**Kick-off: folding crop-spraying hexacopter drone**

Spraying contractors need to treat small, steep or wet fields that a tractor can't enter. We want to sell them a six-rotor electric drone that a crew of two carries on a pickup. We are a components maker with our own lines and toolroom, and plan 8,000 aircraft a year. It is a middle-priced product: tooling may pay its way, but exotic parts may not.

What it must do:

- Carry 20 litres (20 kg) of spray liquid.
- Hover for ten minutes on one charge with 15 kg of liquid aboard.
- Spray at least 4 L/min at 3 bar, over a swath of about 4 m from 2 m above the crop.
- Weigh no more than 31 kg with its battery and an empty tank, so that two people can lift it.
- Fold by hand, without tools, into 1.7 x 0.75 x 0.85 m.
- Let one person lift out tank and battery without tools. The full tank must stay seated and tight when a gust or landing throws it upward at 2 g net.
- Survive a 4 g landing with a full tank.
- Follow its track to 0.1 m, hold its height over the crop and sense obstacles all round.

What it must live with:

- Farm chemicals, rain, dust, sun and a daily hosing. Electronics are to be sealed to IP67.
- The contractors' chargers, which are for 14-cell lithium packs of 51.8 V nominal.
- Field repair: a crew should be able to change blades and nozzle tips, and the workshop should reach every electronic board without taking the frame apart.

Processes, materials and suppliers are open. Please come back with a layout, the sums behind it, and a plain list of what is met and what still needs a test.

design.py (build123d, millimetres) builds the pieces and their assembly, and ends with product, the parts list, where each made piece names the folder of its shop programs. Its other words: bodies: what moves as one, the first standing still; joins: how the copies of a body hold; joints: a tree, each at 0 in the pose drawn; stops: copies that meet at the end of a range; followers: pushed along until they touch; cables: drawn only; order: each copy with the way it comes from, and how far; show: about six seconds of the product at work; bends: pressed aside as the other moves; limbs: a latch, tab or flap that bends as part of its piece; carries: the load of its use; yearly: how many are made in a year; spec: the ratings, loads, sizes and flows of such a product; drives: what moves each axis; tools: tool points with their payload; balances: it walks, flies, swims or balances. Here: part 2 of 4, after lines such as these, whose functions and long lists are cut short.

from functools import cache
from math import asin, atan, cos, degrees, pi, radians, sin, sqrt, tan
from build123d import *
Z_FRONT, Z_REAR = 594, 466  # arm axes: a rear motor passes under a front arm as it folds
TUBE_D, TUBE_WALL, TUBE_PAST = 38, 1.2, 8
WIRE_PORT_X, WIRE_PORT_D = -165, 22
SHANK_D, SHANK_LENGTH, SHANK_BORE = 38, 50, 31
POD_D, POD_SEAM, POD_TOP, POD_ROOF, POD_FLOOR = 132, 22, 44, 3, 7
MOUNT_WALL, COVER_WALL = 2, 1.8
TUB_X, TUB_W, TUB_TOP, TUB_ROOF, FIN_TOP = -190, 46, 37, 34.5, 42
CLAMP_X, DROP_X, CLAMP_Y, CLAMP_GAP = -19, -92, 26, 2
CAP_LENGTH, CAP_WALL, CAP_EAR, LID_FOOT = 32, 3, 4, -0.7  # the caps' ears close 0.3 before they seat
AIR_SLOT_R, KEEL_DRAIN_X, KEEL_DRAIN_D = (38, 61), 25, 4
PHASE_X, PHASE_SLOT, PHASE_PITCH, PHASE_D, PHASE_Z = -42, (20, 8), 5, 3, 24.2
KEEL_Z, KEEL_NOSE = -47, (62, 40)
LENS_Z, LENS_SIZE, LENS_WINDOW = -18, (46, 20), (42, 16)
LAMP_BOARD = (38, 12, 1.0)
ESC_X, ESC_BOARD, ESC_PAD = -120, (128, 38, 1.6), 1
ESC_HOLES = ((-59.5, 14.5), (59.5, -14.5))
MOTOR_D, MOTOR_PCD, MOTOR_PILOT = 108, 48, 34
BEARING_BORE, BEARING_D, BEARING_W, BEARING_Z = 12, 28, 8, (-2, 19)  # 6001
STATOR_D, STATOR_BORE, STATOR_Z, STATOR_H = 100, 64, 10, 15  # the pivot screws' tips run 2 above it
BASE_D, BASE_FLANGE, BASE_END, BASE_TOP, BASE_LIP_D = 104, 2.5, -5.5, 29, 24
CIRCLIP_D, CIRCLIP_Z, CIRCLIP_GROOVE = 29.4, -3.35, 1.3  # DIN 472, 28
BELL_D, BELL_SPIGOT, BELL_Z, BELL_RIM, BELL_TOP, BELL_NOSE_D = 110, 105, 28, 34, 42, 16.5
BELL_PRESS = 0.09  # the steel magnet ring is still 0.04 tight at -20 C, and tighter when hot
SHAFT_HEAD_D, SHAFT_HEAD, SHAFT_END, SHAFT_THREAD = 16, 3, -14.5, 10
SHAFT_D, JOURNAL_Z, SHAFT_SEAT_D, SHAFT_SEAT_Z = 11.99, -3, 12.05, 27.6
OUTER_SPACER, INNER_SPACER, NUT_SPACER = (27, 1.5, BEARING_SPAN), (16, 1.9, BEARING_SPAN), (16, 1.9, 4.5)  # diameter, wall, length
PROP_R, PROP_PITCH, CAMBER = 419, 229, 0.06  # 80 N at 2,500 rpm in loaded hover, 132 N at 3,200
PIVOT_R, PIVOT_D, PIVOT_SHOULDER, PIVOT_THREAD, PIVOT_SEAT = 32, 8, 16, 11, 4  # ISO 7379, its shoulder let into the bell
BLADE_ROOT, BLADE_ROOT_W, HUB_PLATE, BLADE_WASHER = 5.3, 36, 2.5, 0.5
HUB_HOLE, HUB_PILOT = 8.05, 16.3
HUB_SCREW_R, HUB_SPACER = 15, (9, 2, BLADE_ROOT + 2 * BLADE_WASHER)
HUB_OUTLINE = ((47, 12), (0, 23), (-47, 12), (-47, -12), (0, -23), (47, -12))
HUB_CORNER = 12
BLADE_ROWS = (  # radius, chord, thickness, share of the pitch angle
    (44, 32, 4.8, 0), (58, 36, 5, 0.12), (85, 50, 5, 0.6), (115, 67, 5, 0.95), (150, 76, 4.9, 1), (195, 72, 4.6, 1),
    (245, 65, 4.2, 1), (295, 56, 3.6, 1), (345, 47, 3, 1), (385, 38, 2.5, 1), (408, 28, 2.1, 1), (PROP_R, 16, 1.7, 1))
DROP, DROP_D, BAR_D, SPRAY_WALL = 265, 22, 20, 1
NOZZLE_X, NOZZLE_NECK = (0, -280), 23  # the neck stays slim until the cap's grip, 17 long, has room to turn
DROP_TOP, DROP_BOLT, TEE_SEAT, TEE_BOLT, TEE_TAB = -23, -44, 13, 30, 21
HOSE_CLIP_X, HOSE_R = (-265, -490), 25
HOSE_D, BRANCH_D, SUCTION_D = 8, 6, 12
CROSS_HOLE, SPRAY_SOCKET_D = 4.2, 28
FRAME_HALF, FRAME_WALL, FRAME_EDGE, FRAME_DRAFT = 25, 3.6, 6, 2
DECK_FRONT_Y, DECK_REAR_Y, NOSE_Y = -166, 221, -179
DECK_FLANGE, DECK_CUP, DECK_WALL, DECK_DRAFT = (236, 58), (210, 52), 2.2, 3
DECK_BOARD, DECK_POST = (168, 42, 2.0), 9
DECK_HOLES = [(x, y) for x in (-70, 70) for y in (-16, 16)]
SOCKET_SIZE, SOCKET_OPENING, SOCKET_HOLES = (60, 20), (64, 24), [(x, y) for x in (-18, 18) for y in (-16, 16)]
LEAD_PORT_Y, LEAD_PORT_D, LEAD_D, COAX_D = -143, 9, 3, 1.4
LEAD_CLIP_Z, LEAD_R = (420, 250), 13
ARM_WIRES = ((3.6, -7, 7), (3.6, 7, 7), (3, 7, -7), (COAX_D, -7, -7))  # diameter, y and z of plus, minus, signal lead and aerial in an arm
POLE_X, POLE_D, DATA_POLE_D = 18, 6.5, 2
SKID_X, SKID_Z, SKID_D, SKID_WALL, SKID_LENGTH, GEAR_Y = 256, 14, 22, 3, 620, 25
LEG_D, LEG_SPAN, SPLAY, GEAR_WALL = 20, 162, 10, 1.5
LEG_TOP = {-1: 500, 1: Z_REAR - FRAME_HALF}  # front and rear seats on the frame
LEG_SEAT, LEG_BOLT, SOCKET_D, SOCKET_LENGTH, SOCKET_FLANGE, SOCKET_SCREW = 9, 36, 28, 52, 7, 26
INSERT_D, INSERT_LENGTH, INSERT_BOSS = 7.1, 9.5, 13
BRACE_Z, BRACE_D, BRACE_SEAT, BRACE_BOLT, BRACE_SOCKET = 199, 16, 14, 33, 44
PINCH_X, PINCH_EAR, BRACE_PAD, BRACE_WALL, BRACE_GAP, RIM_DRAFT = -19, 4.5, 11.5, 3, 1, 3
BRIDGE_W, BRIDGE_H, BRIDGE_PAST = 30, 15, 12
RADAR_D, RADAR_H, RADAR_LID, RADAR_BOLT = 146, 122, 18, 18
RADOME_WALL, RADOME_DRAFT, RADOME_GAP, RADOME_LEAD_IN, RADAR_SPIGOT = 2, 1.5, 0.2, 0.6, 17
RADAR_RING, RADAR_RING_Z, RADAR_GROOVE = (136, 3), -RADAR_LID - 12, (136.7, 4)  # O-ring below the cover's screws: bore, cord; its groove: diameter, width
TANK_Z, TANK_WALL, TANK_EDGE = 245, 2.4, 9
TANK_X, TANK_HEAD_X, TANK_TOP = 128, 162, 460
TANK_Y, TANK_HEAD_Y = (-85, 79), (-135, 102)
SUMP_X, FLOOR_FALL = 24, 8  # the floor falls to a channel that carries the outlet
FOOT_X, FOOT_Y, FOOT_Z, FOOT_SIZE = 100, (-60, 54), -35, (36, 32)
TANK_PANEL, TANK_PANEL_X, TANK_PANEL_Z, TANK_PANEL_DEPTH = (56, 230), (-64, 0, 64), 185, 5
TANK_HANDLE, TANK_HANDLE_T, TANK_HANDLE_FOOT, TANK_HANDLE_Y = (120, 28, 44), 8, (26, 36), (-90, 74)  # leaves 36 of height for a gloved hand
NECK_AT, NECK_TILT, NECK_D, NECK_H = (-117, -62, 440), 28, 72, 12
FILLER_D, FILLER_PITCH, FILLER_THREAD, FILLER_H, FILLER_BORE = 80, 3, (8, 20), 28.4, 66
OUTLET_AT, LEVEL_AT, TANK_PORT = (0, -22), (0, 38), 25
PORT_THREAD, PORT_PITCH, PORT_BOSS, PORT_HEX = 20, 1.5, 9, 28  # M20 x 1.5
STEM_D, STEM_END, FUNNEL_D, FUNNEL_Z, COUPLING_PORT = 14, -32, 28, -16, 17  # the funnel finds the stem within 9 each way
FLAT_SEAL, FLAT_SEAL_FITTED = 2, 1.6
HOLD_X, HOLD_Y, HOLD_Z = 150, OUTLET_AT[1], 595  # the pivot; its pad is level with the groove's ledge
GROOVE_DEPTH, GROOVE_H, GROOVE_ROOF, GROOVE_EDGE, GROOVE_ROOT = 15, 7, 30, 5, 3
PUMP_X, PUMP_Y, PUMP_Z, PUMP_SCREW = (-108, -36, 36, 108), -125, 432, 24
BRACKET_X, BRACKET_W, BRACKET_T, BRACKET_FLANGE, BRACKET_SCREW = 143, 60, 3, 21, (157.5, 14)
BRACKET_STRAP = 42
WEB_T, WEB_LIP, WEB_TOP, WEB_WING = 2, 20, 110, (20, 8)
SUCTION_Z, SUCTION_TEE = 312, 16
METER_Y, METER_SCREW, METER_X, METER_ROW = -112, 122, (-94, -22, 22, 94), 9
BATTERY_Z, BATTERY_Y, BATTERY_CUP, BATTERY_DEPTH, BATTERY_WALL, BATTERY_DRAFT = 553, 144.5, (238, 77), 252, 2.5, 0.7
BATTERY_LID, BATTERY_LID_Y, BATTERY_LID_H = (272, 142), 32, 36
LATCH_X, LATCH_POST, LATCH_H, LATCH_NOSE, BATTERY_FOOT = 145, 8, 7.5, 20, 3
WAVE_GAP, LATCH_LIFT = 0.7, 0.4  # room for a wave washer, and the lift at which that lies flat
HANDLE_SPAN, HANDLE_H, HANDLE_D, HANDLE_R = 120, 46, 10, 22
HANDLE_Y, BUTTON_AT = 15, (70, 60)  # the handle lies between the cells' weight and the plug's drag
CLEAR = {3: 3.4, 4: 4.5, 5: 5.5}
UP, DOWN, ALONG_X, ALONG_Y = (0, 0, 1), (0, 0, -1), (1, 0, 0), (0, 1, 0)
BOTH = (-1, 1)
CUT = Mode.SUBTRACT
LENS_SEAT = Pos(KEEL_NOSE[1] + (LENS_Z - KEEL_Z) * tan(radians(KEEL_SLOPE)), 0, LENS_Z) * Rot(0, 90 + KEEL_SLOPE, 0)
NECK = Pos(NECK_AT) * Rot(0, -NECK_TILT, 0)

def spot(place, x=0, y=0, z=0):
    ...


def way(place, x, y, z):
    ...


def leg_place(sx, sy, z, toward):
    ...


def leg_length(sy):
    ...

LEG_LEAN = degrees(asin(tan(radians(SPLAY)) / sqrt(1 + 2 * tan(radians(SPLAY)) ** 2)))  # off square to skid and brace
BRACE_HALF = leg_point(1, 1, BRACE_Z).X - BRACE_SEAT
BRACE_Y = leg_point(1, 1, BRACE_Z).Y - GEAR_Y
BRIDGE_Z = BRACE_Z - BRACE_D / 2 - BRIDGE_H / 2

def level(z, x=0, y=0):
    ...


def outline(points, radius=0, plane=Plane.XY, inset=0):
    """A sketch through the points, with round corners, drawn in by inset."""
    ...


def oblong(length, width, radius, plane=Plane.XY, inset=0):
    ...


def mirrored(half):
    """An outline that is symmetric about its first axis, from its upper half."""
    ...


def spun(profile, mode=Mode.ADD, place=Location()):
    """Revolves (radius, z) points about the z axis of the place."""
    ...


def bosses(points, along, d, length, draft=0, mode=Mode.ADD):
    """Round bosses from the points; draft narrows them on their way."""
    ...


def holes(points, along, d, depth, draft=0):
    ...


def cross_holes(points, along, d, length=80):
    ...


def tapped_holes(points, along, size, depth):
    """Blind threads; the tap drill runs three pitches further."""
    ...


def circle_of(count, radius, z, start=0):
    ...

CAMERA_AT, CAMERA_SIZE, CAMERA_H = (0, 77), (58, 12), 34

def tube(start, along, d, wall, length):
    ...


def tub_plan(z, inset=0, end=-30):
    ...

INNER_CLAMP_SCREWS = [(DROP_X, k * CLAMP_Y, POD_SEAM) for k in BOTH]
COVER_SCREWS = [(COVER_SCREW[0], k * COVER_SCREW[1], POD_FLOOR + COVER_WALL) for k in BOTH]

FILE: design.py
def make_controller_lid():
    floor = POD_SEAM - 2
    with BuildPart() as lid:
        extrude(tub_plan(floor), 2)
        holes([(0, 0, floor)], UP, POD_D + 0.6, 2)
        for x, width, z in ((DROP_X - 3, 2 * CLAMP_Y, 6), (DROP_X + 3, 2 * CLAMP_Y, 6), (TUB_X + 6, 30, 14), (-135, 30, 14)):
            extrude(oblong(1.6, width, 0.5, level(z, x)), floor - z, taper=-0.8)  # saddles
        bosses([(x, y, LID_FOOT) for x, y, z in INNER_CLAMP_SCREWS], UP, 9.2, POD_SEAM - LID_FOOT, -1)
        cross_holes([(ESC_X, 0, 0)], ALONG_X, TUBE_D, 200)
        bosses([(WIRE_PORT_X, 0, floor)], DOWN, WIRE_PORT_D - 0.1, 7, 0.6)  # guards the wires and clocks the pod
        holes([(WIRE_PORT_X, 0, POD_SEAM)], DOWN, WIRE_PORT_D - 3, 10, 0.6)
        holes(INNER_CLAMP_SCREWS, DOWN, 5, POD_SEAM - LID_FOOT, 0.6)
    return lid.part


def cap_section(wall, plane):
    """A half ring under the arm tube, with two ears."""
    with BuildSketch(plane) as section:
        Circle(TUBE_D / 2 + wall)
        with Locations((0, -1 - CAP_EAR / 2)):
            Rectangle(2 * CLAMP_Y + 11, CAP_EAR)
        Circle(TUBE_D / 2, mode=CUT)
        with Locations((0, 19)):
            Rectangle(80, 40, mode=CUT)
    return section.sketch


def make_tube_cap():
    with BuildPart() as cap:
        extrude(cap_section(CAP_WALL, Plane.YZ), CAP_LENGTH / 2, both=True)
        holes([(0, k * CLAMP_Y, 0) for k in BOTH], DOWN, CLEAR[4], 8)
    return cap.part


def pod_body(inset):
    """A shallow bowl with a faceted keel."""
    top = mirrored([(KEEL_NOSE[0], 17), (37, 42), (-37, 42), (-55, 30)])
    bottom = mirrored([(KEEL_NOSE[1], 14), (32, 24), (-37, 24), (-46, 18)])
    with BuildPart() as body:
        loft([outline(top, 6, level(POD_SEAM), inset), outline(bottom, 6, level(KEEL_Z), inset)], ruled=True)
        if inset:
            split(bisect_by=level(KEEL_Z + inset), keep=Keep.TOP)
        fillet(body.faces().sort_by(Axis.Z)[0].edges(), 4 - inset)
        spun([(0, POD_SEAM), (POD_D / 2 - inset, POD_SEAM), (POD_D / 2 - inset, POD_SEAM - 1.5), (POD_D / 2 - 1 - inset, 17 + inset / 2),
              (53 - inset / 3, POD_FLOOR + inset), (0, POD_FLOOR + inset)])
    return body.part


def pod_notch():
    """The opening for the arm tube."""
    r = TUBE_D / 2 + 0.5
    with BuildPart() as notch:
        with BuildSketch(Plane.YZ.offset(-40)):
            Circle(r)
            add(outline([(-r + 0.1, -1), (r - 0.1, -1), (r + 1.2, POD_SEAM), (-r - 1.2, POD_SEAM)]))
        extrude(amount=-32)
    return notch.part


def lamp_window(inside, length, margin=0):
    """The lamp's opening runs along the arm, the way its slide draws."""
    with BuildPart() as window:
        extrude(oblong(LENS_WINDOW[0] + 1.2, LENS_WINDOW[1], 4, Plane(Pos(-inside, 0, 0) * LENS_SEAT), -margin), length, dir=ALONG_X)
    return window.part


def make_pod_cover():
    with BuildPart() as cover:
        add(pod_body(0))
        add(pod_body(COVER_WALL), mode=CUT)
        add(pod_notch(), mode=CUT)
        add(lamp_window(3, 6), mode=CUT)
        holes(COVER_SCREWS, DOWN, CLEAR[3], 3)
        holes([(0, 0, KEEL_Z)], UP, 6.3, 3)  # takes the radio antenna
        holes([(k * KEEL_DRAIN_X, 0, KEEL_Z) for k in BOTH], UP, KEEL_DRAIN_D, 3)
    return cover.part


def make_lamp_lens():
    with BuildPart() as lens:
        extrude(oblong(*LENS_SIZE, 6), 3, taper=12)
        extrude(oblong(*LENS_WINDOW, 4, inset=0.1), -2.8)
        extrude(oblong(LAMP_BOARD[0] + 0.3, LAMP_BOARD[1] + 0.3, 2, level(-2.8)), LAMP_BOARD[2], mode=CUT)
        extrude(oblong(LAMP_BOARD[0] - 1.5, LAMP_BOARD[1] + 0.3, 2, level(-1.8)), 3, taper=2, mode=CUT)
    return lens.part


# ---------------------------------------------------------------- motors and propellers
def base_casting(stock=0):
    """The motor base without its bearing bore."""
    hub, seat, lean = MOTOR_PILOT / 2, STATOR_BORE / 2 + stock, stock
    with BuildPart() as base:
        spun([(0, BASE_END - stock), (hub + stock, BASE_END - stock), (hub + 1.5 * stock, -stock), (BASE_D / 2, -stock),
              (BASE_D / 2, BASE_FLANGE), (34, BASE_FLANGE), (33.6, STATOR_Z + stock), (seat + lean, STATOR_Z + stock),
              (seat, STATOR_Z + STATOR_H), (30.2, STATOR_Z + STATOR_H), (29.6, BASE_FLANGE), (hub + 0.7, BASE_FLANGE), (hub, BASE_TOP), (0, BASE_TOP)])
        bosses(circle_of(4, MOTOR_PCD / 2, BASE_FLANGE), UP, 8.4, 7.5, 2)
        for k in range(8):  # air windows; the phase leads pass through one
            extrude(oblong(*PHASE_SLOT[::-1], 3, Plane(Rot(0, 0, 45 * k) * Pos(PHASE_X, 0, -1))), BASE_FLANGE + 1, mode=CUT)
    return base.part


def base_bore():
    top, r = BEARING_Z[1] + BEARING_W, (BEARING_D - 0.02) / 2  # N7
    return [(r + 0.5, BASE_END), (r, BASE_END + 0.5), (r, top), (BASE_LIP_D / 2, top), (BASE_LIP_D / 2, BASE_TOP)]


def make_motor_base():
    with BuildPart() as base:
        add(base_casting())
        spun([(0, BASE_END), *base_bore(), (0, BASE_TOP)], CUT)  # seats for two 6001 bearings
        holes([(0, 0, CIRCLIP_Z)], UP, CIRCLIP_D, CIRCLIP_GROOVE)
        holes(circle_of(4, MOTOR_PCD / 2, 0), UP, 4, 12)
        chamfer(base.edges().filter_by(GeomType.CIRCLE).filter_by(lambda e: abs(e.radius - STATOR_BORE / 2) < 0.01).sort_by(Axis.Z)[-1], 0.5)
    return base.part


def bell_casting(stock=0):
    nose, spigot = BEARING_Z[1] + BEARING_W - stock, (BELL_SPIGOT + BELL_PRESS) / 2 + stock
    lead_in = [(spigot, BELL_Z)] if stock else [(spigot - 0.3, BELL_Z), (spigot, BELL_Z + 0.8)]
    with BuildPart() as bell:
        spun([(0, nose), (BELL_NOSE_D / 2, nose), (BELL_NOSE_D / 2 + 0.2, 30), (10, 31), (10.4, 37.5), (40, 37.5), (49.6, 35), (50, BELL_Z),
              *lead_in, (spigot + stock / 2, BELL_RIM - stock), (BELL_D / 2, BELL_RIM - stock), (BELL_D / 2, 36), (41, 39.5), (15, 39.5),
              (14.5, BELL_TOP + stock), (0, BELL_TOP + stock)])
        bosses(circle_of(2, PIVOT_R, 39), UP, 18, BELL_TOP - 39 + stock, 5)
        bosses(circle_of(2, PIVOT_R, 38), DOWN, 12, 38 - BELL_Z, 3)
        bosses(circle_of(2, HUB_SCREW_R, 39, 90), UP, 11, BELL_TOP - 39 + stock, 5)
        extrude(oblong(9, 2 * HUB_SCREW_R + 9, 4, level(33)), 5, taper=-3)  # takes the hub screws
        for angle in (0, 60, 120):  # ribs, which also fan the windings
            extrude(oblong(82, 1.8, 0.6, Plane(Rot(0, 0, angle) * Pos(0, 0, 33))), 5, taper=-3)
        holes([p for start in (30, 90) for p in circle_of(3, 33, 40, start)], DOWN, 11, 3, 3)
    return bell.part


def make_motor_bell():
    with BuildPart() as bell:
        add(bell_casting())
        holes([(0, 0, BELL_TOP)], DOWN, BEARING_BORE, 20)
        holes([(0, 0, BELL_TOP)], DOWN, BEARING_BORE + 1, 1, 45)
        holes(circle_of(2, PIVOT_R, BELL_TOP), DOWN, 6, BELL_TOP - BELL_Z)
        holes(circle_of(2, PIVOT_R, BELL_TOP), DOWN, HUB_HOLE, PIVOT_SEAT)
        holes(circle_of(2, HUB_SCREW_R, BELL_TOP, 90), DOWN, 4, 10)
    return bell.part


def shaft_profile(thread=SHAFT_THREAD / 2, stock=0):
    """From the threaded end to the head: bearing journal, then the press seat for the bell."""
    journal, seat = SHAFT_D / 2 + stock, SHAFT_SEAT_D / 2 + stock
    return [(SHAFT_THREAD / 2 - 0.8, SHAFT_END), (thread, SHAFT_END + 0.8), (thread, JOURNAL_Z + 1.5 * (thread - SHAFT_THREAD / 2 - 1)), (journal, JOURNAL_Z + 1.5 * stock),
            (journal, SHAFT_SEAT_Z - 0.6), (seat, SHAFT_SEAT_Z), (seat, BELL_TOP), (SHAFT_HEAD_D / 2, BELL_TOP),
            (SHAFT_HEAD_D / 2, BELL_TOP + SHAFT_HEAD - 0.4), (SHAFT_HEAD_D / 2 - 0.4, BELL_TOP + SHAFT_HEAD)]


def make_motor_shaft():
    with BuildPart() as shaft:
        spun([(0, SHAFT_END), *shaft_profile(), (0, BELL_TOP + SHAFT_HEAD)])
    return shaft.part


def spacer(d, wall, length):
    with BuildPart() as part:
        tube((0, 0, 0), UP, d, wall, length)
    return part.part


def make_outer_spacer():
    return spacer(*OUTER_SPACER)


def make_inner_spacer():
    """Takes the shaft nut's clamping force, which would otherwise pass through the balls."""
    return spacer(*INNER_SPACER)


def make_nut_spacer():
    """Bridges the thread's run-out, so that the lower bearing sits wholly on its journal."""
    return spacer(*NUT_SPACER)


def make_hub_spacer():
    return spacer(*HUB_SPACER)


def make_hub_plate():
    """Two plates, bolted to the bell over spacers, tie the pivots together: each blade's 2.1 kN shears its screw twice."""
    with BuildPart() as plate:
        extrude(outline(HUB_OUTLINE, HUB_CORNER), HUB_PLATE)
        holes(circle_of(2, PIVOT_R, 0), UP, HUB_HOLE, HUB_PLATE)
        holes(circle_of(2, HUB_SCREW_R, 0, 90), UP, CLEAR[4], HUB_PLATE)
        holes([(0, 0, 0)], UP, HUB_PILOT, HUB_PLATE)
    return plate.part


def blade_plane(radius, share):
    """The plane of a blade section: x along the chord toward the leading edge."""
    angle = share * atan(PROP_PITCH / (2 * pi * radius))
    return Plane((radius - PIVOT_R, 0, 0), (0, cos(angle), sin(angle)), ALONG_X)


def blade_section(radius, chord, thickness, share):
    lead = chord * (0.5 - 0.14 * share)
    upper, lower = [], []
    for u in (0.012, 0.05, 0.14, 0.3, 0.5, 0.75, 1):  # NACA four-digit thickness on a parabolic camber, trailing edge 0.8
        half = 5 * thickness * (0.2969 * sqrt(u) - 0.126 * u - 0.3516 * u ** 2 + 0.2843 * u ** 3 - 0.1036 * u ** 4) + 0.4 * u
        camber = 4 * CAMBER * share * chord * u * (1 - u)
        upper.append((lead - u * chord, camber + half))
        lower.append((lead - u * chord, camber - half))
    with BuildSketch(blade_plane(radius, share)) as section:
        with BuildLine():
            add(Edge.make_spline([Vector(p) for p in (*reversed(lower), (lead, 0), *upper)], parameters=list(range(15))))
            Line(upper[-1], lower[-1])
        make_face()
    return section.sketch


@cache
def make_ccw_blade():
    with BuildPart() as blade:
        loft([blade_section(*row) for row in BLADE_ROWS])
        with BuildPart():
            extrude(oblong(38, BLADE_ROOT_W, 14, level(0, 4)), BLADE_ROOT / 2, taper=1)
            mirror(about=Plane.XY)
        cross_holes([(0, 0, 0)], UP, PIVOT_D + 0.2, 10)
    return blade.part


def make_cw_blade():
    with BuildPart() as blade:
        add(make_ccw_blade())
        mirror(about=Plane.XZ, mode=Mode.REPLACE)
    return blade.part


# ---------------------------------------------------------------- spray bars
def drop_clamp_moulding():
    with BuildPart() as clamp:
        extrude(cap_section(3, Plane.YZ), 20, both=True)
        extrude(oblong(34, 2 * CLAMP_Y + 9, 4, level(-24)), 24, taper=-2, mode=Mode.INTERSECT)
        bosses([(0, 0, -15)], DOWN, SPRAY_SOCKET_D + 0.6, 41, 0.6)
        cross_holes([(0, 0, 0)], ALONG_X, TUBE_D, 50)
        holes([(0, 0, DROP_TOP)], DOWN, DROP_D + 0.3, 34, -0.55)
        holes([(0, 0, DROP_TOP)], UP, DROP_D - 1.6, 12, 0.6)
        holes([(0, k * CLAMP_Y, 0) for k in BOTH], DOWN, CLEAR[4], 8)
    return clamp.part


def make_drop_clamp():
    with BuildPart() as clamp:
        add(drop_clamp_moulding())
        cross_holes([(0, 0, DROP_BOLT)], ALONG_X, CROSS_HOLE)
    return clamp.part


DROP_LENGTH = DROP + DROP_TOP - TEE_SEAT
DROP_HOLES = (TEE_BOLT - TEE_SEAT, DROP + DROP_BOLT - TEE_SEAT)
BAR_ENDS = (NOZZLE_X[1] + NOZZLE_NECK - DROP_X, NOZZLE_X[0] - NOZZLE_NECK - DROP_X)


def make_drop_tube():
    with BuildPart() as drop:
        tube((0, 0, 0), UP, DROP_D, SPRAY_WALL, DROP_LENGTH)
        cross_holes([(0, 0, z) for z in DROP_HOLES], ALONG_X, CROSS_HOLE)
    return drop.part


TEE_HALF, TEE_D = 19, 26


def tee_moulding():
    with BuildPart() as tee:
        bosses([(-TEE_HALF, 0, 0)], ALONG_X, TEE_D, 2 * TEE_HALF)
        bosses([(0, 0, 0)], UP, SPRAY_SOCKET_D + 0.6, 40, 0.6)
        bosses([(0, 0, 0)], DOWN, 22, 20, 3)  # bumper
        extrude(oblong(14, 20, 5, level(0, 0, TEE_TAB - 3)), 3)  # tab for the hose tee
        holes([(0, TEE_TAB, 0)], UP, 6.4, 3)
        holes([(0, 0, -20)], UP, 15.5, 18, 1)
        holes([(0, 0, TEE_SEAT)], DOWN, BAR_D - 0.5, TEE_SEAT, 0.6)
        holes([(0, 0, TEE_SEAT)], UP, DROP_D + 0.3, 28, -0.55)
        for k in BOTH:
            holes([(0, 0, 0)], (k, 0, 0), BAR_D + 0.25, TEE_HALF, -0.55)
    return tee.part


def make_bar_tee():
    with BuildPart() as tee:
        add(tee_moulding())
        cross_holes([(0, 0, TEE_BOLT)], ALONG_X, CROSS_HOLE)
    return tee.part


def make_crossbar():
    with BuildPart() as bar:
        tube((BAR_ENDS[0], 0, 0), ALONG_X, BAR_D, SPRAY_WALL, BAR_ENDS[1] - BAR_ENDS[0])
    return bar.part


def make_nozzle_holder():
    plug = BAR_D / 2 - SPRAY_WALL - 0.15
    with BuildPart() as holder:
        extrude(oblong(28, 19, 7, level(-1.5, -3)), 3)
        spun([(0, 11.5), (6, 11.5), (6, NOZZLE_NECK - 5.5), (BAR_D / 2, NOZZLE_NECK - 2.5), (BAR_D / 2, NOZZLE_NECK), (plug, NOZZLE_NECK),
              (plug, NOZZLE_NECK + 18), (plug - 0.6, NOZZLE_NECK + 19), (6.5, NOZZLE_NECK + 19), (6.1, NOZZLE_NECK - 2), (0, NOZZLE_NECK - 2.5)], place=Rot(0, -90, 0))
        holes([(-14.5, 0, 0)], (-1, 0, 0), 6, NOZZLE_NECK - 16, -0.6)  # keeps the neck's wall even
        cross_holes([(0, 0, 0)], UP, 10.3, 4)
    return holder.part


def stretch_clip(tube_d, eye_d, eye_r):
    with BuildPart() as clip:
        with BuildSketch():
            Circle(tube_d / 2 + 1.6)
            with Locations((eye_r, 0)):
                Circle(eye_d / 2 + 2)
                Circle(eye_d / 2 + 0.2, mode=CUT)
            Circle(0.975 * tube_d / 2, mode=CUT)  # stretched over the tube
        extrude(amount=3, both=True)
    return clip.part


def make_hose_clip():
    return stretch_clip(TUBE_D, HOSE_D, HOSE_R)


def make_lead_clip():
    return stretch_clip(LEG_D, LEAD_D, LEAD_R)


# ---------------------------------------------------------------- landing gear
SKID_WAY = (cos(radians(LEG_LEAN)), 0, -sin(radians(LEG_LEAN)))  # the skid, seen from a leg
BRACE_WAY = (cos(radians(LEG_LEAN)), 0, sin(radians(LEG_LEAN)))  # the brace, seen from its clamp
LEG_START = 3
BRACE_BOLTS = [(k * (BRACE_HALF + BRACE_SEAT - BRACE_BOLT), 0, 0) for k in BOTH]
BRACE_BOLT_WAY = way(leg_place(1, 1, BRACE_Z, (-1, 0, 0)), *ALONG_Y)


def leg(sy):
    with BuildPart() as part:
        tube((0, 0, LEG_START), UP, LEG_D, GEAR_WALL, leg_length(sy) - LEG_START)
        cross_holes([(0, 0, 0)], SKID_WAY, SKID_D)
        cross_holes([(0, 0, leg_length(sy) + LEG_SEAT - LEG_BOLT)], ALONG_Y, CROSS_HOLE)
    return part.part


def make_front_leg():
    return leg(-1)


def make_rear_leg():
    return leg(1)


def make_skid():
    """Loaded, its ends bend it with 22 MPa for each g. As welded it bears 5 g with a full tank and 8 g with an empty one."""
    with BuildPart() as skid:
        tube((0, -SKID_LENGTH / 2, 0), ALONG_Y, SKID_D, SKID_WALL, SKID_LENGTH)
    return skid.part


def make_skid_shoe():
    """z points along the skid, toward its middle."""
    with BuildPart() as shoe:
        extrude(outline([(-25, -SKID_Z), (25, -SKID_Z), (22, 4), (12, 15), (-12, 15), (-22, 4)], 6, level(-5)), 36)
        fillet(shoe.faces().sort_by(Axis.Z)[0].edges(), 4)
        holes([(0, 0, 0)], UP, SKID_D - 0.7, 32)
        holes([(k * 17, -6, 0) for k in BOTH], UP, 6, 32)
    return shoe.part


def make_brace():
    with BuildPart() as brace:
        tube((-BRACE_HALF, 0, 0), ALONG_X, BRACE_D, GEAR_WALL, 2 * BRACE_HALF)
        cross_holes(BRACE_BOLTS, BRACE_BOLT_WAY, 4.2)
        cross_holes([(0, 0, 0)], UP, CLEAR[4])
    return brace.part


def brace_clamp(hand):
    """One of the two shells that two screws draw together round leg and brace."""
    bolt, out = Vector(BRACE_WAY) * BRACE_BOLT, (0, hand, 0)
    with BuildPart() as clamp:
        bosses([(0, 0, -16)], UP, LEG_D + 2 * BRACE_WALL, 32)
        bosses([(0, 0, 0)], BRACE_WAY, BRACE_D + 2 * BRACE_WALL, BRACE_SOCKET + 1)
        for end, length in ((UP, 15), (DOWN, 15), (BRACE_WAY, BRACE_SOCKET)):  # draft on the three rims
            bosses([Vector(end) * length], Vector(end) + Vector(out) * tan(radians(RIM_DRAFT)), LEG_D + 8, 3, mode=CUT)
        extrude(oblong(16, 14, 4, Plane((PINCH_X + 1.5, 0, 0), ALONG_X, out)), PINCH_EAR, taper=2)
        bosses([bolt], out, 9, BRACE_PAD, 2)
        cross_holes([(0, 0, 0)], UP, LEG_D, 40)
        holes([(0, 0, 0)], BRACE_WAY, BRACE_D, BRACE_SOCKET + 2)
        cross_holes([(PINCH_X, 0, 0), bolt], ALONG_Y, CLEAR[4])
        split(bisect_by=Plane(Vector(out) * (BRACE_GAP / 2), z_dir=out), keep=Keep.TOP)
    return clamp.part


def make_right_hand_brace_clamp():
    return brace_clamp(1)


def make_left_hand_brace_clamp():
    return brace_clamp(-1)


def socket_seat(hand):
    """The frame's seat, seen from the leg's axis."""
    place = leg_place(hand, 1, LEG_TOP[1], ALONG_Y)
    return place.inverse() * Pos(place.position)


def socket_casting(hand):
    seat = Plane(socket_seat(hand) * Rot(0, 180, 0))
    with BuildPart() as socket:
        bosses([(0, 0, -SOCKET_LENGTH)], UP, SOCKET_D - 0.5, SOCKET_LENGTH + 6, -0.9)
        split(bisect_by=seat, keep=Keep.TOP)
        extrude(oblong(34, 2 * SOCKET_SCREW + 18, 12, seat), SOCKET_FLANGE, taper=16)
        split(bisect_by=Plane((0, hand * 16.5, 0), z_dir=(0, hand, 0)), keep=Keep.BOTTOM)  # land for the gate
    return socket.part


def leg_socket(hand):
    with BuildPart() as socket:
        add(socket_casting(hand))
        holes([(0, 0, -LEG_SEAT)], DOWN, LEG_D + 0.1, SOCKET_LENGTH)
        holes([(0, 0, -LEG_SEAT)], UP, LEG_D + 0.1, 2, 59)
        holes([(0, 0, -LEG_SEAT)], UP, 16, 14, -2)
        cross_holes([(0, 0, -LEG_BOLT)], ALONG_Y, CROSS_HOLE)
        holes([spot(socket_seat(hand), 0, k * SOCKET_SCREW) for k in BOTH], way(socket_seat(hand), *DOWN), CLEAR[5], SOCKET_FLANGE + 1)
    return socket.part


def make_right_hand_leg_socket():
    return leg_socket(1)


def make_left_hand_leg_socket():
    return leg_socket(-1)


BRIDGE_HOLES = {-BRACE_Y: -1, OUTLET_AT[1] - GEAR_Y: -1, -RADAR_BOLT: 1, RADAR_BOLT: 1, BRACE_Y: -1}


def make_radar_bridge():
    with BuildPart() as bridge:
        extrude(oblong(BRIDGE_W, BRIDGE_H, 2, Plane.XZ), BRACE_Y + BRIDGE_PAST, both=True)
        extrude(oblong(BRIDGE_W, BRIDGE_H, 2, Plane.XZ, GEAR_WALL), BRACE_Y + BRIDGE_PAST, both=True, mode=CUT)
        cross_holes([(0, y, 0) for y in BRIDGE_HOLES], UP, CLEAR[4])
        for y, side in BRIDGE_HOLES.items():  # each bolt's head passes through one wall and bears on the other
            holes([(0, y, 0)], (0, 0, side), 8, BRIDGE_H)
    return bridge.part


def radome_body(inset):
    with BuildPart() as body:
        bosses([(0, 0, 0)], UP, RADAR_D - 2 * inset, RADAR_H - RADAR_LID - inset, RADOME_DRAFT)
        fillet(body.faces().sort_by(Axis.Z)[-1].edges(), 20 - inset)
    return body.part


def radome_moulding():
    with BuildPart() as moulding:
        add(radome_body(0))
        add(radome_body(RADOME_WALL), mode=CUT)
        holes([(0, 0, 0)], UP, RADAR_D - 2 * (RADOME_WALL - RADOME_LEAD_IN), 3, 20)  # leads the O-ring in
    return moulding.part


def make_radar_cover():
    """z points down from the radar's lid."""
    with BuildPart() as cover:
        add(radome_moulding())
        for point in circle_of(4, RADAR_D / 2 + 1, 6, 45):
            holes([point], (-point[0], -point[1], 0), CLEAR[3], 5)
    return cover.part


# ---------------------------------------------------------------- tank, pumps and battery
def floor_z(x):
    return (x - SUMP_X) * tan(radians(FLOOR_FALL))


def latch_groove(sx, inset):
    """The section of a groove that runs along the tank's side, the way its mould opens: a level ledge under a sloping roof"""
    ledge, root, reach = HOLD_Z - TANK_Z, TANK_X - GROOVE_DEPTH, GROOVE_DEPTH + 10
    corners = [(root, ledge), (root + reach, ledge), (root + reach, ledge + GROOVE_H + reach * tan(radians(GROOVE_ROOF))), (root, ledge + GROOVE_H)]
    return outline([(sx * x, z) for x, z in corners], GROOVE_ROOT, Plane.XZ, -inset)

@cache
def tank_body(inset):
    """The tank hangs by its head on the front beam and by its rear step on the cross member."""
    front, rear = Z_FRONT + FRAME_HALF - TANK_Z, Z_REAR + FRAME_HALF - TANK_Z
    fall = tan(radians(NECK_TILT))
    right = [(SUMP_X, 0), (TANK_X, floor_z(TANK_X)), (TANK_X, front + 14), (TANK_HEAD_X, front + 22)]
    shoulder = [(NECK_AT[0] + (TANK_TOP - NECK_AT[2]) / fall, TANK_TOP), (-TANK_HEAD_X, NECK_AT[2] - (TANK_HEAD_X + NECK_AT[0]) * fall)]
    front_view = [*right, (TANK_HEAD_X, TANK_TOP - 32), (TANK_HEAD_X - 24, TANK_TOP), *shoulder, *[(-x, z) for x, z in reversed(right)]]
    side_view = [(TANK_Y[0], -60), (TANK_Y[1], -60), (TANK_Y[1], rear), (TANK_HEAD_Y[1], rear), (TANK_HEAD_Y[1], TANK_TOP + 40),
                 (TANK_HEAD_Y[0], TANK_TOP + 40), (TANK_HEAD_Y[0], front), (TANK_Y[0], front)]
    with BuildPart() as body:
        extrude(outline(front_view, TANK_EDGE + 1, Plane.XZ, inset), 150, both=True)
        extrude(outline(side_view, TANK_EDGE + 1, Plane.YZ, inset), 200, both=True, mode=Mode.INTERSECT)
        fillet(body.edges().filter_by(lambda edge: is_sharp(body.part, edge)), TANK_EDGE - 1 - inset)
        for sx in BOTH:
            extrude(latch_groove(sx, inset), 150, both=True, mode=CUT)
        fillet(body.edges().filter_by(lambda edge: is_sharp(body.part, edge)), GROOVE_EDGE - inset)
        for x in TANK_PANEL_X:  # sunk panels behind the pumps
            face = Plane((x, TANK_Y[0] + inset, TANK_PANEL_Z), ALONG_X, ALONG_Y)
            extrude(oblong(*TANK_PANEL, 14, face, -0.4 * inset), TANK_PANEL_DEPTH, taper=50, mode=CUT)
        r, z = NECK_D / 2 - inset, inset / 3
        spun([(0, z - 5), (r + 3.9, z - 5), (r + 0.7, z - 1.7), (r, z - 0.2), (r, NECK_H), (0, NECK_H)], place=NECK)
    return body.part


def is_sharp(part, edge):
    a, b = [face.normal_at(edge @ 0.5) for face in part.faces() if any(edge.is_same(e) for e in face.edges())]
    return a.dot(b) < 0.9


def make_tank():
    with BuildPart() as tank:
        add(tank_body(0))
        add(tank_body(TANK_WALL), mode=CUT)
        cross_holes([(*OUTLET_AT, 0), (*LEVEL_AT, 0)], UP, TANK_PORT, 12)
    return tank.part


def tank_foot_body(inset):
    with BuildPart() as body:
        extrude(oblong(*FOOT_SIZE, 6, level(FOOT_Z), inset), 60, taper=1)
        split(bisect_by=Plane(Pos(0, 0, floor_z(FOOT_X)) * Rot(0, -FLOOR_FALL, 0)).offset(-inset), keep=Keep.BOTTOM)
    return body.part


def make_tank_foot():
    """Four feet stand the tank clear of its valve. Hot-plate welded under the floor, they trap no liquid"""
    with BuildPart() as foot:
        add(tank_foot_body(0))
        add(tank_foot_body(TANK_WALL), mode=CUT)
    return foot.part


def make_tank_handle():
    """One for each hand. Hot-plate welded to the tank's top, they take none of its volume"""
    length, width, height = TANK_HANDLE
    side, under = length / 2 - TANK_HANDLE_T, height - TANK_HANDLE_T
    with BuildPart() as handle:
        extrude(oblong(length, width, 4.5), height, taper=1)
        fillet(handle.faces().sort_by(Axis.Z)[-1].edges(), 2.5)
        extrude(outline([(-side - 0.4, -20), (side + 0.4, -20), (side - 0.6, under), (0.6 - side, under)], 8, Plane.XZ), width, both=True, mode=CUT)
        fillet(handle.edges().filter_by(Axis.X).filter_by_position(Axis.Z, under - 0.1, under + 0.1), 2)
        for k in BOTH:  # feet that spread the pull on the tank's wall
            extrude(oblong(*TANK_HANDLE_FOOT, 4, level(0, k * (side + TANK_HANDLE_T / 2))), 4, taper=2)
    return handle.part


STRAINER_Z = FILLER_H - 1.6  # its rim lies below the lip, so that the seal bears on the neck itself


def filler_profile(thread_r):
    return [(NECK_D / 2 + 0.15, 0), (FILLER_D / 2 + 2, 0), (FILLER_D / 2 + 2, 2.5), (thread_r, 2.5), (thread_r, FILLER_THREAD[1]),
            (37.9, FILLER_THREAD[1] + 2), (37.8, FILLER_H), (35, FILLER_H), (34.9, STRAINER_Z), (FILLER_BORE / 2, STRAINER_Z), (FILLER_BORE / 2, STRAINER_Z - 1.5),
            (35, FILLER_THREAD[1]), (35.4, NECK_H + 1), (NECK_D / 2, NECK_H + 0.5)]


def make_filler_neck():
    with BuildPart() as neck:  # hot-plate welded to the tank's shoulder
        spun(filler_profile(FILLER_D / 2))
    return neck.part


CAP_SEAT = FILLER_H + FLAT_SEAL_FITTED


def tank_cap_body():
    with BuildPart() as cap:
        spun([(0, FILLER_THREAD[0]), (43, FILLER_THREAD[0]), (42, CAP_SEAT + 1), (40, CAP_SEAT + 3), (0, CAP_SEAT + 3)])
        for k in range(8):  # grip ribs
            extrude(oblong(96, 3, 1.2, Plane(Rot(0, 0, 22.5 * k) * Pos(0, 0, FILLER_THREAD[0]))), 20, taper=1)
        holes([(0, 0, CAP_SEAT)], UP, 8, 3)
    return cap.part


def tank_cap_bore(thread_r):
    core = FILLER_D / 2 - 1.6
    return [(0, FILLER_THREAD[0]), (thread_r, FILLER_THREAD[0]), (thread_r, FILLER_THREAD[1] + 3), (core, FILLER_THREAD[1] + 3), (core, CAP_SEAT), (0, CAP_SEAT)]


def make_tank_cap():
    with BuildPart() as cap:
        add(tank_cap_body())
        spun(tank_cap_bore(FILLER_D / 2), CUT)
    return cap.part


BRACKET_H = Z_FRONT - FRAME_HALF - PUMP_Z
BRACKET_HOLES = [hole for x in PUMP_X for hole in ((x, 0, 33), (x - PUMP_SCREW, 0, CLEAR[3]), (x + PUMP_SCREW, 0, CLEAR[3]))]
WEB_OUTLINE = [(x, z) for z, x in mirrored([(-WEB_LIP, BRACKET_X + WEB_WING[0] - 12), (-WEB_LIP + 12, BRACKET_X + WEB_WING[0]), (WEB_TOP, BRACKET_X + WEB_WING[1]),
                                            (WEB_TOP, BRACKET_X), (2 * BRACKET_T + 4, BRACKET_X), (2 * BRACKET_T, BRACKET_X - 4)])]


def make_pump_bracket():
    t, top = BRACKET_T, BRACKET_H
    with BuildPart() as bracket:
        with BuildSketch(Plane.XZ):
            with BuildLine():
                half = [(BRACKET_X + t / 2, t / 2), (BRACKET_X + t / 2, top - t / 2), (BRACKET_X + BRACKET_FLANGE, top - t / 2)]
                FilletPolyline(*[(-x, z) for x, z in reversed(half)], *half, radius=1.5 * t)
            trace(line_width=t)
        extrude(amount=BRACKET_W / 2, both=True, dir=ALONG_Y)
        with Locations([(0, k * BRACKET_W / 2, WEB_TOP) for k in BOTH]):  # the straps narrow to pass the frame's nuts
            Box(400, BRACKET_W - BRACKET_STRAP, top, align=(Align.CENTER, Align.CENTER, Align.MIN), mode=CUT)
        for x, y, d in BRACKET_HOLES:
            holes([(x, y, 0)], UP, d, t)
        holes([(sx * BRACKET_SCREW[0], k * BRACKET_SCREW[1], top) for sx in BOTH for k in BOTH], DOWN, 5, t)
    return bracket.part


def make_bracket_web():
    """TIG-stitched to the bracket's rear edge, it lifts sway and bounce to over 100 Hz, twice the rotors' and pumps' speed"""
    with BuildPart() as web:
        extrude(outline(WEB_OUTLINE), WEB_T)
    return web.part


def battery_cup(inset):
    with BuildPart() as cup:
        extrude(oblong(*BATTERY_CUP, 9, inset=inset), BATTERY_DEPTH - inset, taper=BATTERY_DRAFT)
        fillet(cup.faces().sort_by(Axis.Z)[-1].edges(), 5 - inset)
        mirror(about=Plane.XY, mode=Mode.REPLACE)
    return cup.part


def battery_pocket(sx):
    """The room over a foot, where the latch's nose turns."""
    low, high = Z_REAR + FRAME_HALF + BATTERY_FOOT - BATTERY_Z, -BATTERY_WALL - 1
    with BuildPart() as pocket:
        extrude(oblong(49, high - low, 1, Plane((sx * BATTERY_CUP[0] / 2, 0, (low + high) / 2), ALONG_Y, (sx, 0, 0))), 45, taper=-0.7)
    return pocket.part


def make_battery_case():
    rest = BATTERY_Z - Z_REAR - FRAME_HALF
    with BuildPart() as case:
        add(battery_cup(0))
        extrude(oblong(*BATTERY_LID, 14, level(0, 0, BATTERY_LID_Y)), -BATTERY_WALL)
        extrude(oblong(BATTERY_LID[0] - 4, 54, 1, level(-rest)), rest - 1, taper=-0.7)  # feet that stand on the frame
        add([battery_pocket(sx) for sx in BOTH], mode=CUT)
        for sx in BOTH:  # tongues that locate the lid
            extrude(oblong(1.5, 100, 0.5, level(0, sx * (BATTERY_LID[0] / 2 - BATTERY_WALL - 0.95), BATTERY_LID_Y)), 2.5, taper=3)
        extrude(oblong(230, 1.5, 0.5, level(0, 0, BATTERY_LID_Y + BATTERY_LID[1] / 2 - BATTERY_WALL - 0.95)), 2.5, taper=3)
        add(battery_cup(BATTERY_WALL), mode=CUT)
        extrude(oblong(*SOCKET_SIZE, 3, level(0, 0, DECK_REAR_Y - BATTERY_Y), -0.1), -BATTERY_WALL, mode=CUT)
    return case.part


def battery_head(inset):
    with BuildPart() as head:
        extrude(oblong(*BATTERY_LID, 14, level(0, 0, BATTERY_LID_Y), inset), BATTERY_LID_H - inset, taper=2)
        chamfer(head.faces().sort_by(Axis.Z)[-1].edges(), 9 - 0.6 * inset)
    return head.part


def make_battery_lid():
    with BuildPart() as lid:
        add(battery_head(0))
        add(battery_head(BATTERY_WALL), mode=CUT)
        holes([(k * HANDLE_SPAN / 2, HANDLE_Y, BATTERY_LID_H) for k in BOTH], DOWN, CLEAR[5], 4)
        holes([(*BUTTON_AT, BATTERY_LID_H)], DOWN, 12.2, 4)
    return lid.part


def make_battery_handle():
    half = HANDLE_SPAN / 2
    with BuildPart() as handle:
        with BuildLine(Plane.XZ):
            FilletPolyline((-half, 0), (-half, HANDLE_H), (half, HANDLE_H), (half, 0), radius=HANDLE_R)
        with BuildSketch(level(0, -half)):
            Circle(HANDLE_D / 2)
        sweep()
        tapped_holes([(k * half, 0, 0) for k in BOTH], UP, 5, 12)
    return handle.part


# ---------------------------------------------------------------- boards
def board(size, screw_holes=()):
    with BuildPart() as bare:
        extrude(oblong(size[0], size[1], 2), size[2])
        if screw_holes:
            holes([(x, y, 0) for x, y in screw_holes], UP, 3.2, size[2])
    return bare.part


def make_speed_controller_board():
    return board(ESC_BOARD, ESC_HOLES)


def make_lamp_board():
    return board(LAMP_BOARD)


def make_power_board():
    with BuildPart() as bare:
        add(board(DECK_BOARD, DECK_HOLES + SOCKET_HOLES))
        holes([(k * POLE_X, 0, 0) for k in BOTH], UP, POLE_D, DECK_BOARD[2])
        holes([(0, 0, 0)], UP, DATA_POLE_D, DECK_BOARD[2])
    return bare.part


def make_spray_board():
    return board(DECK_BOARD, DECK_HOLES)


def make_flight_board():
    return board(DECK_BOARD, DECK_HOLES)


# ---------------------------------------------------------------- bought parts
def round_part(profile):
    with BuildPart() as part:
        spun(profile)
    return part.part


def ring(bore, d, z0, z1):
    return round_part([(bore / 2, z0), (d / 2, z0), (d / 2, z1), (bore / 2, z1)])


def hexagon(across, z):
    with BuildSketch(level(z)) as sketch:
        RegularPolygon(across / 2, 6, major_radius=False)
    return sketch.sketch


def socket_screw(profile, key, depth):
    with BuildPart() as screw:
        spun(profile)
        extrude(hexagon(key, profile[-1][1]), -depth, mode=CUT)
    return screw.part


def make_cap_screw(d, length):  # ISO 4762
    head, key = {3: (5.5, 2.5), 4: (7, 3), 5: (8.5, 4)}[d]
    return socket_screw([(0, -length), (d / 2, -length), (d / 2, 0), (head / 2, 0), (head / 2, d), (0, d)], key, d / 2)


def make_button_screw(d, length):  # ISO 7380
    return socket_screw([(0, -length), (d / 2, -length), (d / 2, 0), (0.95 * d, 0), (0.9 * d, 0.2 * d), (0.45 * d, 0.55 * d), (0, 0.55 * d)], 0.5 * d + 0.5, d / 3)


def make_tapping_screw(d, length):
    return socket_screw([(0, -length), (0.1 * d, -length), (d / 2, 0.8 * d - length), (d / 2, 0), (0.95 * d, 0), (0.95 * d, 0.48 * d),
                         (0.62 * d, 0.83 * d), (0, 0.83 * d)], 0.7 * d, 0.4 * d)


def make_nut(d, across, height):
    with BuildPart() as nut:
        extrude(hexagon(across, 0), height)
        holes([(0, 0, 0)], UP, d, height)
    return nut.part


def make_dowel(d, length):  # ISO 2338
    return round_part([(0, 0), (0.4 * d, 0), (d / 2, d / 10), (d / 2, length - d / 10), (0.4 * d, length), (0, length)])


def make_flanged_screw(length):  # ISO 7380-2, M5
    return socket_screw([(0, -length), (2.5, -length), (2.5, 0), (5.9, 0), (5.9, 1), (4.4, 1), (2.3, 2.75), (0, 2.75)], 3, 1.7)


def make_flange_nut():  # DIN 6926, M5
    with BuildPart() as nut:
        extrude(hexagon(8, 0), 5.2)
        spun([(0, 0), (5.9, 0), (5.9, 1), (3.8, 2), (3.8, 7.1), (0, 7.1)])
        holes([(0, 0, 0)], UP, 5, 8)
    return nut.part


def make_leg_insert():
    """Pressed in hot from inside the shell; the leg's socket is drawn against its end, metal on metal."""
    r, top = INSERT_D / 2, INSERT_LENGTH
    return round_part([(2.5, 0), (r, 0), (r, top), (r + 1.5, top), (r + 1.5, top + 1), (2.5, top + 1)])


def make_circlip():  # DIN 472, 28 x 1.2
    with BuildPart() as clip:
        add(ring(23.6, CIRCLIP_D, 0, 1.2))
        extrude(outline([(0, 0), (20, -5), (20, 5)]), 1.2, mode=CUT)
        bosses([(11.2, k * 4.2, 0) for k in BOTH], UP, 3.9, 1.2)
        holes([(11.2, k * 4.2, 0) for k in BOTH], UP, 2, 1.2)
    return clip.part


def make_wave_washer():
    """1.1 high when free, it presses with 16 N as fitted"""
    r, t = 7.5, 0.3
    with BuildPart() as washer:
        with BuildSketch(Plane.XZ):
            with BuildLine():
                ThreePointArc((-r - 0.1, t / 2), (0, WAVE_GAP + 0.15 - t / 2), (r + 0.1, t / 2))
            trace(line_width=t)
        extrude(amount=r + 1, both=True, dir=ALONG_Y)
        add(ring(8.4, 2 * r, -1, 2), mode=Mode.INTERSECT)
    return washer.part


def make_disc_spring():
    """DIN 2093 B 16: 1.05 high when free, it presses with 410 N at 0.7"""
    return round_part([(4.1, 0.25), (8, 0), (8, 0.6), (4.1, 0.85)])


def make_o_ring(bore, cord):
    with BuildPart() as o_ring:
        Torus((bore + cord) / 2, cord / 2)
    return o_ring.part


HUB_STACK = 2 * (HUB_PLATE + BLADE_WASHER) + BLADE_ROOT


def make_blade_screw():  # ISO 7379
    end = -PIVOT_SHOULDER - PIVOT_THREAD
    return socket_screw([(0, end), (3, end), (3, -PIVOT_SHOULDER), (3.99, -PIVOT_SHOULDER), (3.99, 0), (6.5, 0), (6.5, 5.5), (0, 5.5)], 4, 3)


def make_stator():
    z0, z1, bore, r = STATOR_Z, STATOR_Z + STATOR_H, STATOR_BORE / 2 + 0.03, STATOR_D / 2
    with BuildPart() as stator:
        spun([(bore, z0), (38.5, z0), (40, z0 - 4), (46, z0 - 4), (48, z0), (r, z0), (r, z1), (48, z1), (46, z1 + 4), (40, z1 + 4), (38.5, z1), (bore, z1)])
        with Locations((0, 0, z0 + STATOR_H / 2)), PolarLocations(45, 24, 7.5):
            Box(14, 1.6, 30, mode=CUT)
    return stator.part


def make_magnet_ring():
    gap, back = STATOR_D / 2 + 0.5, BELL_SPIGOT / 2
    return round_part([(back, 4), (MOTOR_D / 2, 4), (MOTOR_D / 2, BELL_RIM), (back, BELL_RIM), (back, STATOR_Z + STATOR_H),
                       (gap, STATOR_Z + STATOR_H), (gap, STATOR_Z), (back, STATOR_Z)])


def block(length, width, radius, z0, z1, x=0, y=0, mode=Mode.ADD):
    extrude(oblong(length, width, radius, level(z0, x, y)), z1 - z0, mode=mode)


def make_pad(length, width, thickness):
    with BuildPart() as pad:
        block(length, width, 1.9, 0, thickness)
    return pad.part


def make_thermal_pad():
    return make_pad(108, ESC_BOARD[1] - 2, ESC_PAD)


def make_phase_grommet():
    with BuildPart() as grommet:
        block(PHASE_SLOT[1] + 0.3, PHASE_SLOT[0] + 0.3, 3, 0, POD_ROOF + BASE_FLANGE + 1)
        block(PHASE_SLOT[1] + 4, PHASE_SLOT[0] + 4, 5, -1.5, 0)
        cross_holes([(0, k * PHASE_PITCH, 0) for k in (-1, 0, 1)], UP, 3.1)
    return grommet.part


def make_root_seal():
    with BuildPart() as seal:
        bosses([(0, 0, 0)], ALONG_X, SHANK_BORE + 2.6, 4.3)
        for d, y, z in ARM_WIRES:
            holes([(0, y, z)], ALONG_X, d, 4.5)
    return seal.part


def make_lead_grommet(d):
    r = LEAD_PORT_D / 2 + 0.3
    return round_part([(d / 2, 1.2), (r + 0.5, 1.2), (r + 0.5, 0), (r, 0), (r, -FRAME_WALL), (r + 0.5, -FRAME_WALL), (r - 1, -FRAME_WALL - 1.5), (d / 2, -FRAME_WALL - 1.5)])


def make_socket_seal():
    with BuildPart() as seal:
        block(SOCKET_OPENING[0] + 0.5, SOCKET_OPENING[1] + 0.5, 5.25, -DECK_WALL - 1, 0)
        block(SOCKET_OPENING[0] + 4, SOCKET_OPENING[1] + 4, 7, 0, 1.2)
        block(SOCKET_SIZE[0] - 0.6, SOCKET_SIZE[1] - 0.6, 2.7, -5, 2, mode=CUT)
    return seal.part


def make_radio_antenna():
    return round_part([(0, 8), (3, 8), (3, 0), (6, 0), (6, -6), (4.8, -10), (4.2, -86), (2.5, -88), (0, -88)])


def make_rtk_antenna():
    with BuildPart() as antenna:
        bosses([(0, 0, 0)], UP, 31, 64, 3.8)
        fillet(antenna.edges().sort_by(Axis.Z)[-1], 6)
        bosses([(0, 0, 0)], DOWN, 8, 9)
    return antenna.part


NOZZLE_STUD = 9


def make_nozzle_body():
    return round_part([(2, NOZZLE_STUD), (5, NOZZLE_STUD), (5, -1.5), (9.5, -1.5), (9.5, -17), (2, -17)])


def make_nozzle_tip():
    with BuildPart() as tip:
        spun([(2, -17), (7.5, -17), (7.5, -19), (5, -19), (4.5, -27), (0.5, -27), (0.5, -24), (2, -23)])
        extrude(outline([(0, -25), (1, -27.5), (-1, -27.5)], plane=Plane.YZ), 6, both=True, mode=CUT)
    return tip.part


def make_nozzle_cap():
    with BuildPart() as cap:
        bosses([(0, 0, -7)], DOWN, 23, 14.5, 2)
        block(6, 34, 2, -19, -8)
        holes([(0, 0, -7)], DOWN, 19, 12)
        holes([(0, 0, -7)], DOWN, 10.2, 16)
    return cap.part


ELBOW_Z, HOSE_TEE_Z = 19, 20


def make_nozzle_elbow():
    with BuildPart() as elbow:
        extrude(hexagon(16, 1.5), 11)
        bosses([(0, 0, 10)], UP, 14, 15, 2)
        bosses([(0, 0, ELBOW_Z)], (-1, 0, 0), 11, 20)
        spun([(0, 25), (3, 25), (3, 26), (5, 26), (5, 30), (0, 30)])  # bleed screw
        holes([(0, 0, 1.5)], UP, 10, NOZZLE_STUD + FLAT_SEAL_FITTED - 1.5)
        holes([(0, 0, 1.5)], UP, 4.4, ELBOW_Z + 1)
        holes([(0, 0, ELBOW_Z)], (-1, 0, 0), 4, 20)
    return elbow.part


def make_hose_tee():
    with BuildPart() as tee:
        spun([(0, -5), (3, -5), (3, 3), (5.5, 3), (5.5, 40), (0, 40)])
        bosses([(-17, 0, HOSE_TEE_Z)], ALONG_X, 10, 34)
        cross_holes([(0, 0, HOSE_TEE_Z)], ALONG_X, 4)
        holes([(0, 0, HOSE_TEE_Z - 2.5)], UP, 5, 30)
    return tee.part


PUMP_OUTLET, PUMP_INLET, PUMP_LEAD = (0, -37, -22), (0, 0, -76), (0, -8, 42)


def make_pump():
    with BuildPart() as pump:
        spun([(0, 42), (15, 42), (16, 40), (16, 0), (28, 0), (29, -4), (29, -24), (28, -25), (28, -27), (29.5, -28), (29.5, -58), (25, -63), (6, -63),
              (5, PUMP_INLET[2]), (0, PUMP_INLET[2])])
        bosses(circle_of(4, 28, -4, 45), DOWN, 10, 52)  # ribs round the tie screws
        bosses(circle_of(4, 28, -56, 45), DOWN, 5.5, 3)
        bosses([(0, -20, -44)], (0, -1, 0), 13, 24)
        bosses([PUMP_OUTLET], DOWN, 10, 22)
        holes([PUMP_INLET], UP, 5, 34)
        holes([PUMP_OUTLET], DOWN, 5, 24)
        holes([(0, -40, -44)], ALONG_Y, 6, 43)
        holes([(0, 0, 36)], DOWN, 6.1, 44)
        holes([(0, 0, -8)], DOWN, 22, 12)
        holes([(0, 0, -14)], ALONG_X, 2, 32)  # breather
        holes([(k * PUMP_SCREW, 0, 0) for k in BOTH], DOWN, 3, 8)
    return pump.part


def make_pump_shaft():
    with BuildPart() as shaft:
        bosses([(0, 0, 35.9)], DOWN, 6, 50)
        bosses([(1.5, 0, -8.1)], DOWN, 16, 10)
    return shaft.part


METER_H = 30
METER_INLETS, METER_OUTLETS = ([(x, k * METER_ROW, -METER_H - 12) for x in METER_X] for k in BOTH)


def make_flow_meter():
    with BuildPart() as meter:
        block(216, 34, 5, -METER_H, 0)
        block(2 * METER_SCREW + 14, 14, 6, -3, 0)
        bosses(METER_INLETS + METER_OUTLETS, UP, 12, 13)
        holes(METER_INLETS + METER_OUTLETS, UP, 5, 26)
        cross_holes([(x, 0, -16) for x in METER_X], ALONG_Y, 6, 2 * METER_ROW + 6)
        holes([(k * METER_SCREW, 0, 0) for k in BOTH], DOWN, CLEAR[4], 3)
    return meter.part


def make_suction_tee():
    with BuildPart() as tee:
        bosses([(-SUCTION_TEE, 0, 0)], ALONG_X, SUCTION_D + 5, 2 * SUCTION_TEE)
        bosses([(0, 0, 0)], UP, SUCTION_D + 4, SUCTION_TEE)
        cross_holes([(0, 0, 0)], ALONG_X, SUCTION_D)
        holes([(0, 0, 0)], UP, SUCTION_D - 3, SUCTION_TEE)
    return tee.part


def make_radar_base():
    spigot, end = RADAR_D / 2 - RADOME_WALL - RADOME_GAP, -RADAR_LID - RADAR_SPIGOT
    tip = spigot - (RADAR_SPIGOT - 1) * tan(radians(RADOME_DRAFT))
    with BuildPart() as base:
        spun([(0, 0), (48, 0), (66, -5), (RADAR_D / 2 - 1, -11), (RADAR_D / 2, -RADAR_LID), (spigot, -RADAR_LID), (tip, end + 1), (tip - 0.5, end),
              (62, end), (62, -14), (24, -14), (24, -40), (5.05, -40), (5.05, -18), (0, -18)])
        add(ring(RADAR_GROOVE[0], RADAR_D, RADAR_RING_Z - RADAR_GROOVE[1] / 2, RADAR_RING_Z + RADAR_GROOVE[1] / 2), mode=CUT)
        holes([(0, k * RADAR_BOLT, 0) for k in BOTH], DOWN, 4, 12)
        for point in circle_of(4, RADAR_D / 2, -RADAR_LID - 6, 45):
            holes([point], (-point[0], -point[1], 0), 3, 9.5)
    return base.part


def make_radar_antenna():
    with BuildPart() as antenna:
        bosses([(0, 0, -18.1)], DOWN, 10, 25)
        block(112, 16, 3, -104, -42)
    return antenna.part


def window_unit(size, proud, depth):
    """A sealed unit that fills a window of the nose housing, with a bezel outside."""
    block(size[0] - 0.2, size[1] - 0.2, 2, -depth, 0)
    block(size[0] + 2, size[1] + 2, 3, 0, proud)


def make_camera():
    """Its body hangs in front of the housing's chin."""
    middle = (CAMERA_H - CAMERA_SIZE[1]) / 2 - 1
    with BuildPart() as camera:
        block(CAMERA_SIZE[0] + 2, CAMERA_H, 3, 0, 12, y=middle)
        chamfer(camera.faces().sort_by(Axis.Z)[-1].edges(), 2)
        window_unit(CAMERA_SIZE, 1, 20)
        spun([(0, 12), (9, 12), (8.5, 16), (6.5, 16), (6, 14), (0, 15)], place=Pos(0, middle + 3))
        bosses([(k * 21, middle + 9, 12) for k in BOTH], UP, 5.5, 1.5, 30)  # screw heads
    return camera.part


def make_window_unit(size, proud, depth):
    with BuildPart() as unit:
        window_unit(size, proud, depth)
    return unit.part


def make_tank_boss():
    """Spin-welded into the floor, flush with its inside."""
    bore, pilot = PORT_THREAD / 2, TANK_PORT / 2
    return round_part([(bore, -PORT_BOSS), (15, -PORT_BOSS), (15, -3), (19, -3), (19, 0), (pilot, 0), (pilot, TANK_WALL), (bore, TANK_WALL)])


PORT_SEAT = -PORT_BOSS - FLAT_SEAL_FITTED


def make_outlet_valve():
    stem = STEM_D / 2
    with BuildPart() as valve:
        spun([(0, STEM_END), (stem - 2, STEM_END), (stem, STEM_END + 3), (stem, PORT_SEAT), (PORT_THREAD / 2, PORT_SEAT), (PORT_THREAD / 2, 1), (0, 1)])
        extrude(hexagon(PORT_HEX, PORT_SEAT), -4)
        holes([(0, 0, STEM_END)], UP, 8, 40)
    return valve.part


COUPLING_H = TANK_Z + FUNNEL_Z - BRIDGE_Z - BRIDGE_H / 2


def make_tank_coupling():
    bore, lip, throat = STEM_D / 2 + 0.5, STEM_D / 2 + 0.02, COUPLING_H - 8
    with BuildPart() as coupling:
        spun([(0, 0), (13, 0), (13, throat), (FUNNEL_D / 2 + 1.5, COUPLING_H), (FUNNEL_D / 2, COUPLING_H), (bore, throat),
              (lip, throat - 1.5), (lip, throat - 4), (bore, throat - 4.5), (bore, COUPLING_PORT - 4), (0, COUPLING_PORT - 4)])
        bosses([(0, -9, COUPLING_PORT)], (0, -1, 0), SUCTION_D, 17)
        holes([(0, 0, COUPLING_PORT)], (0, -1, 0), 7.8, 26)
        holes([(0, 0, 0)], UP, 4, 11.5)
    return coupling.part


def make_level_sensor():
    with BuildPart() as sensor:
        spun([(0, PORT_SEAT), (PORT_THREAD / 2, PORT_SEAT), (PORT_THREAD / 2, TANK_WALL), (3, 4), (3, 8), (7, 8), (7, 28), (3, 28), (3, 60), (0, 60)])
        extrude(hexagon(PORT_HEX, PORT_SEAT), -8)
    return sensor.part


def make_strainer():
    with BuildPart() as strainer:
        spun([(0, -30), (27, -30), (32.6, STRAINER_Z), (34.6, STRAINER_Z), (34.6, STRAINER_Z + 1.4), (31.1, STRAINER_Z + 1.4), (25.6, -28.5), (0, -28.5)])
        with Locations((0, 0, -4)), PolarLocations(30, 10):
            Box(12, 11, 42, mode=CUT)
    return strainer.part
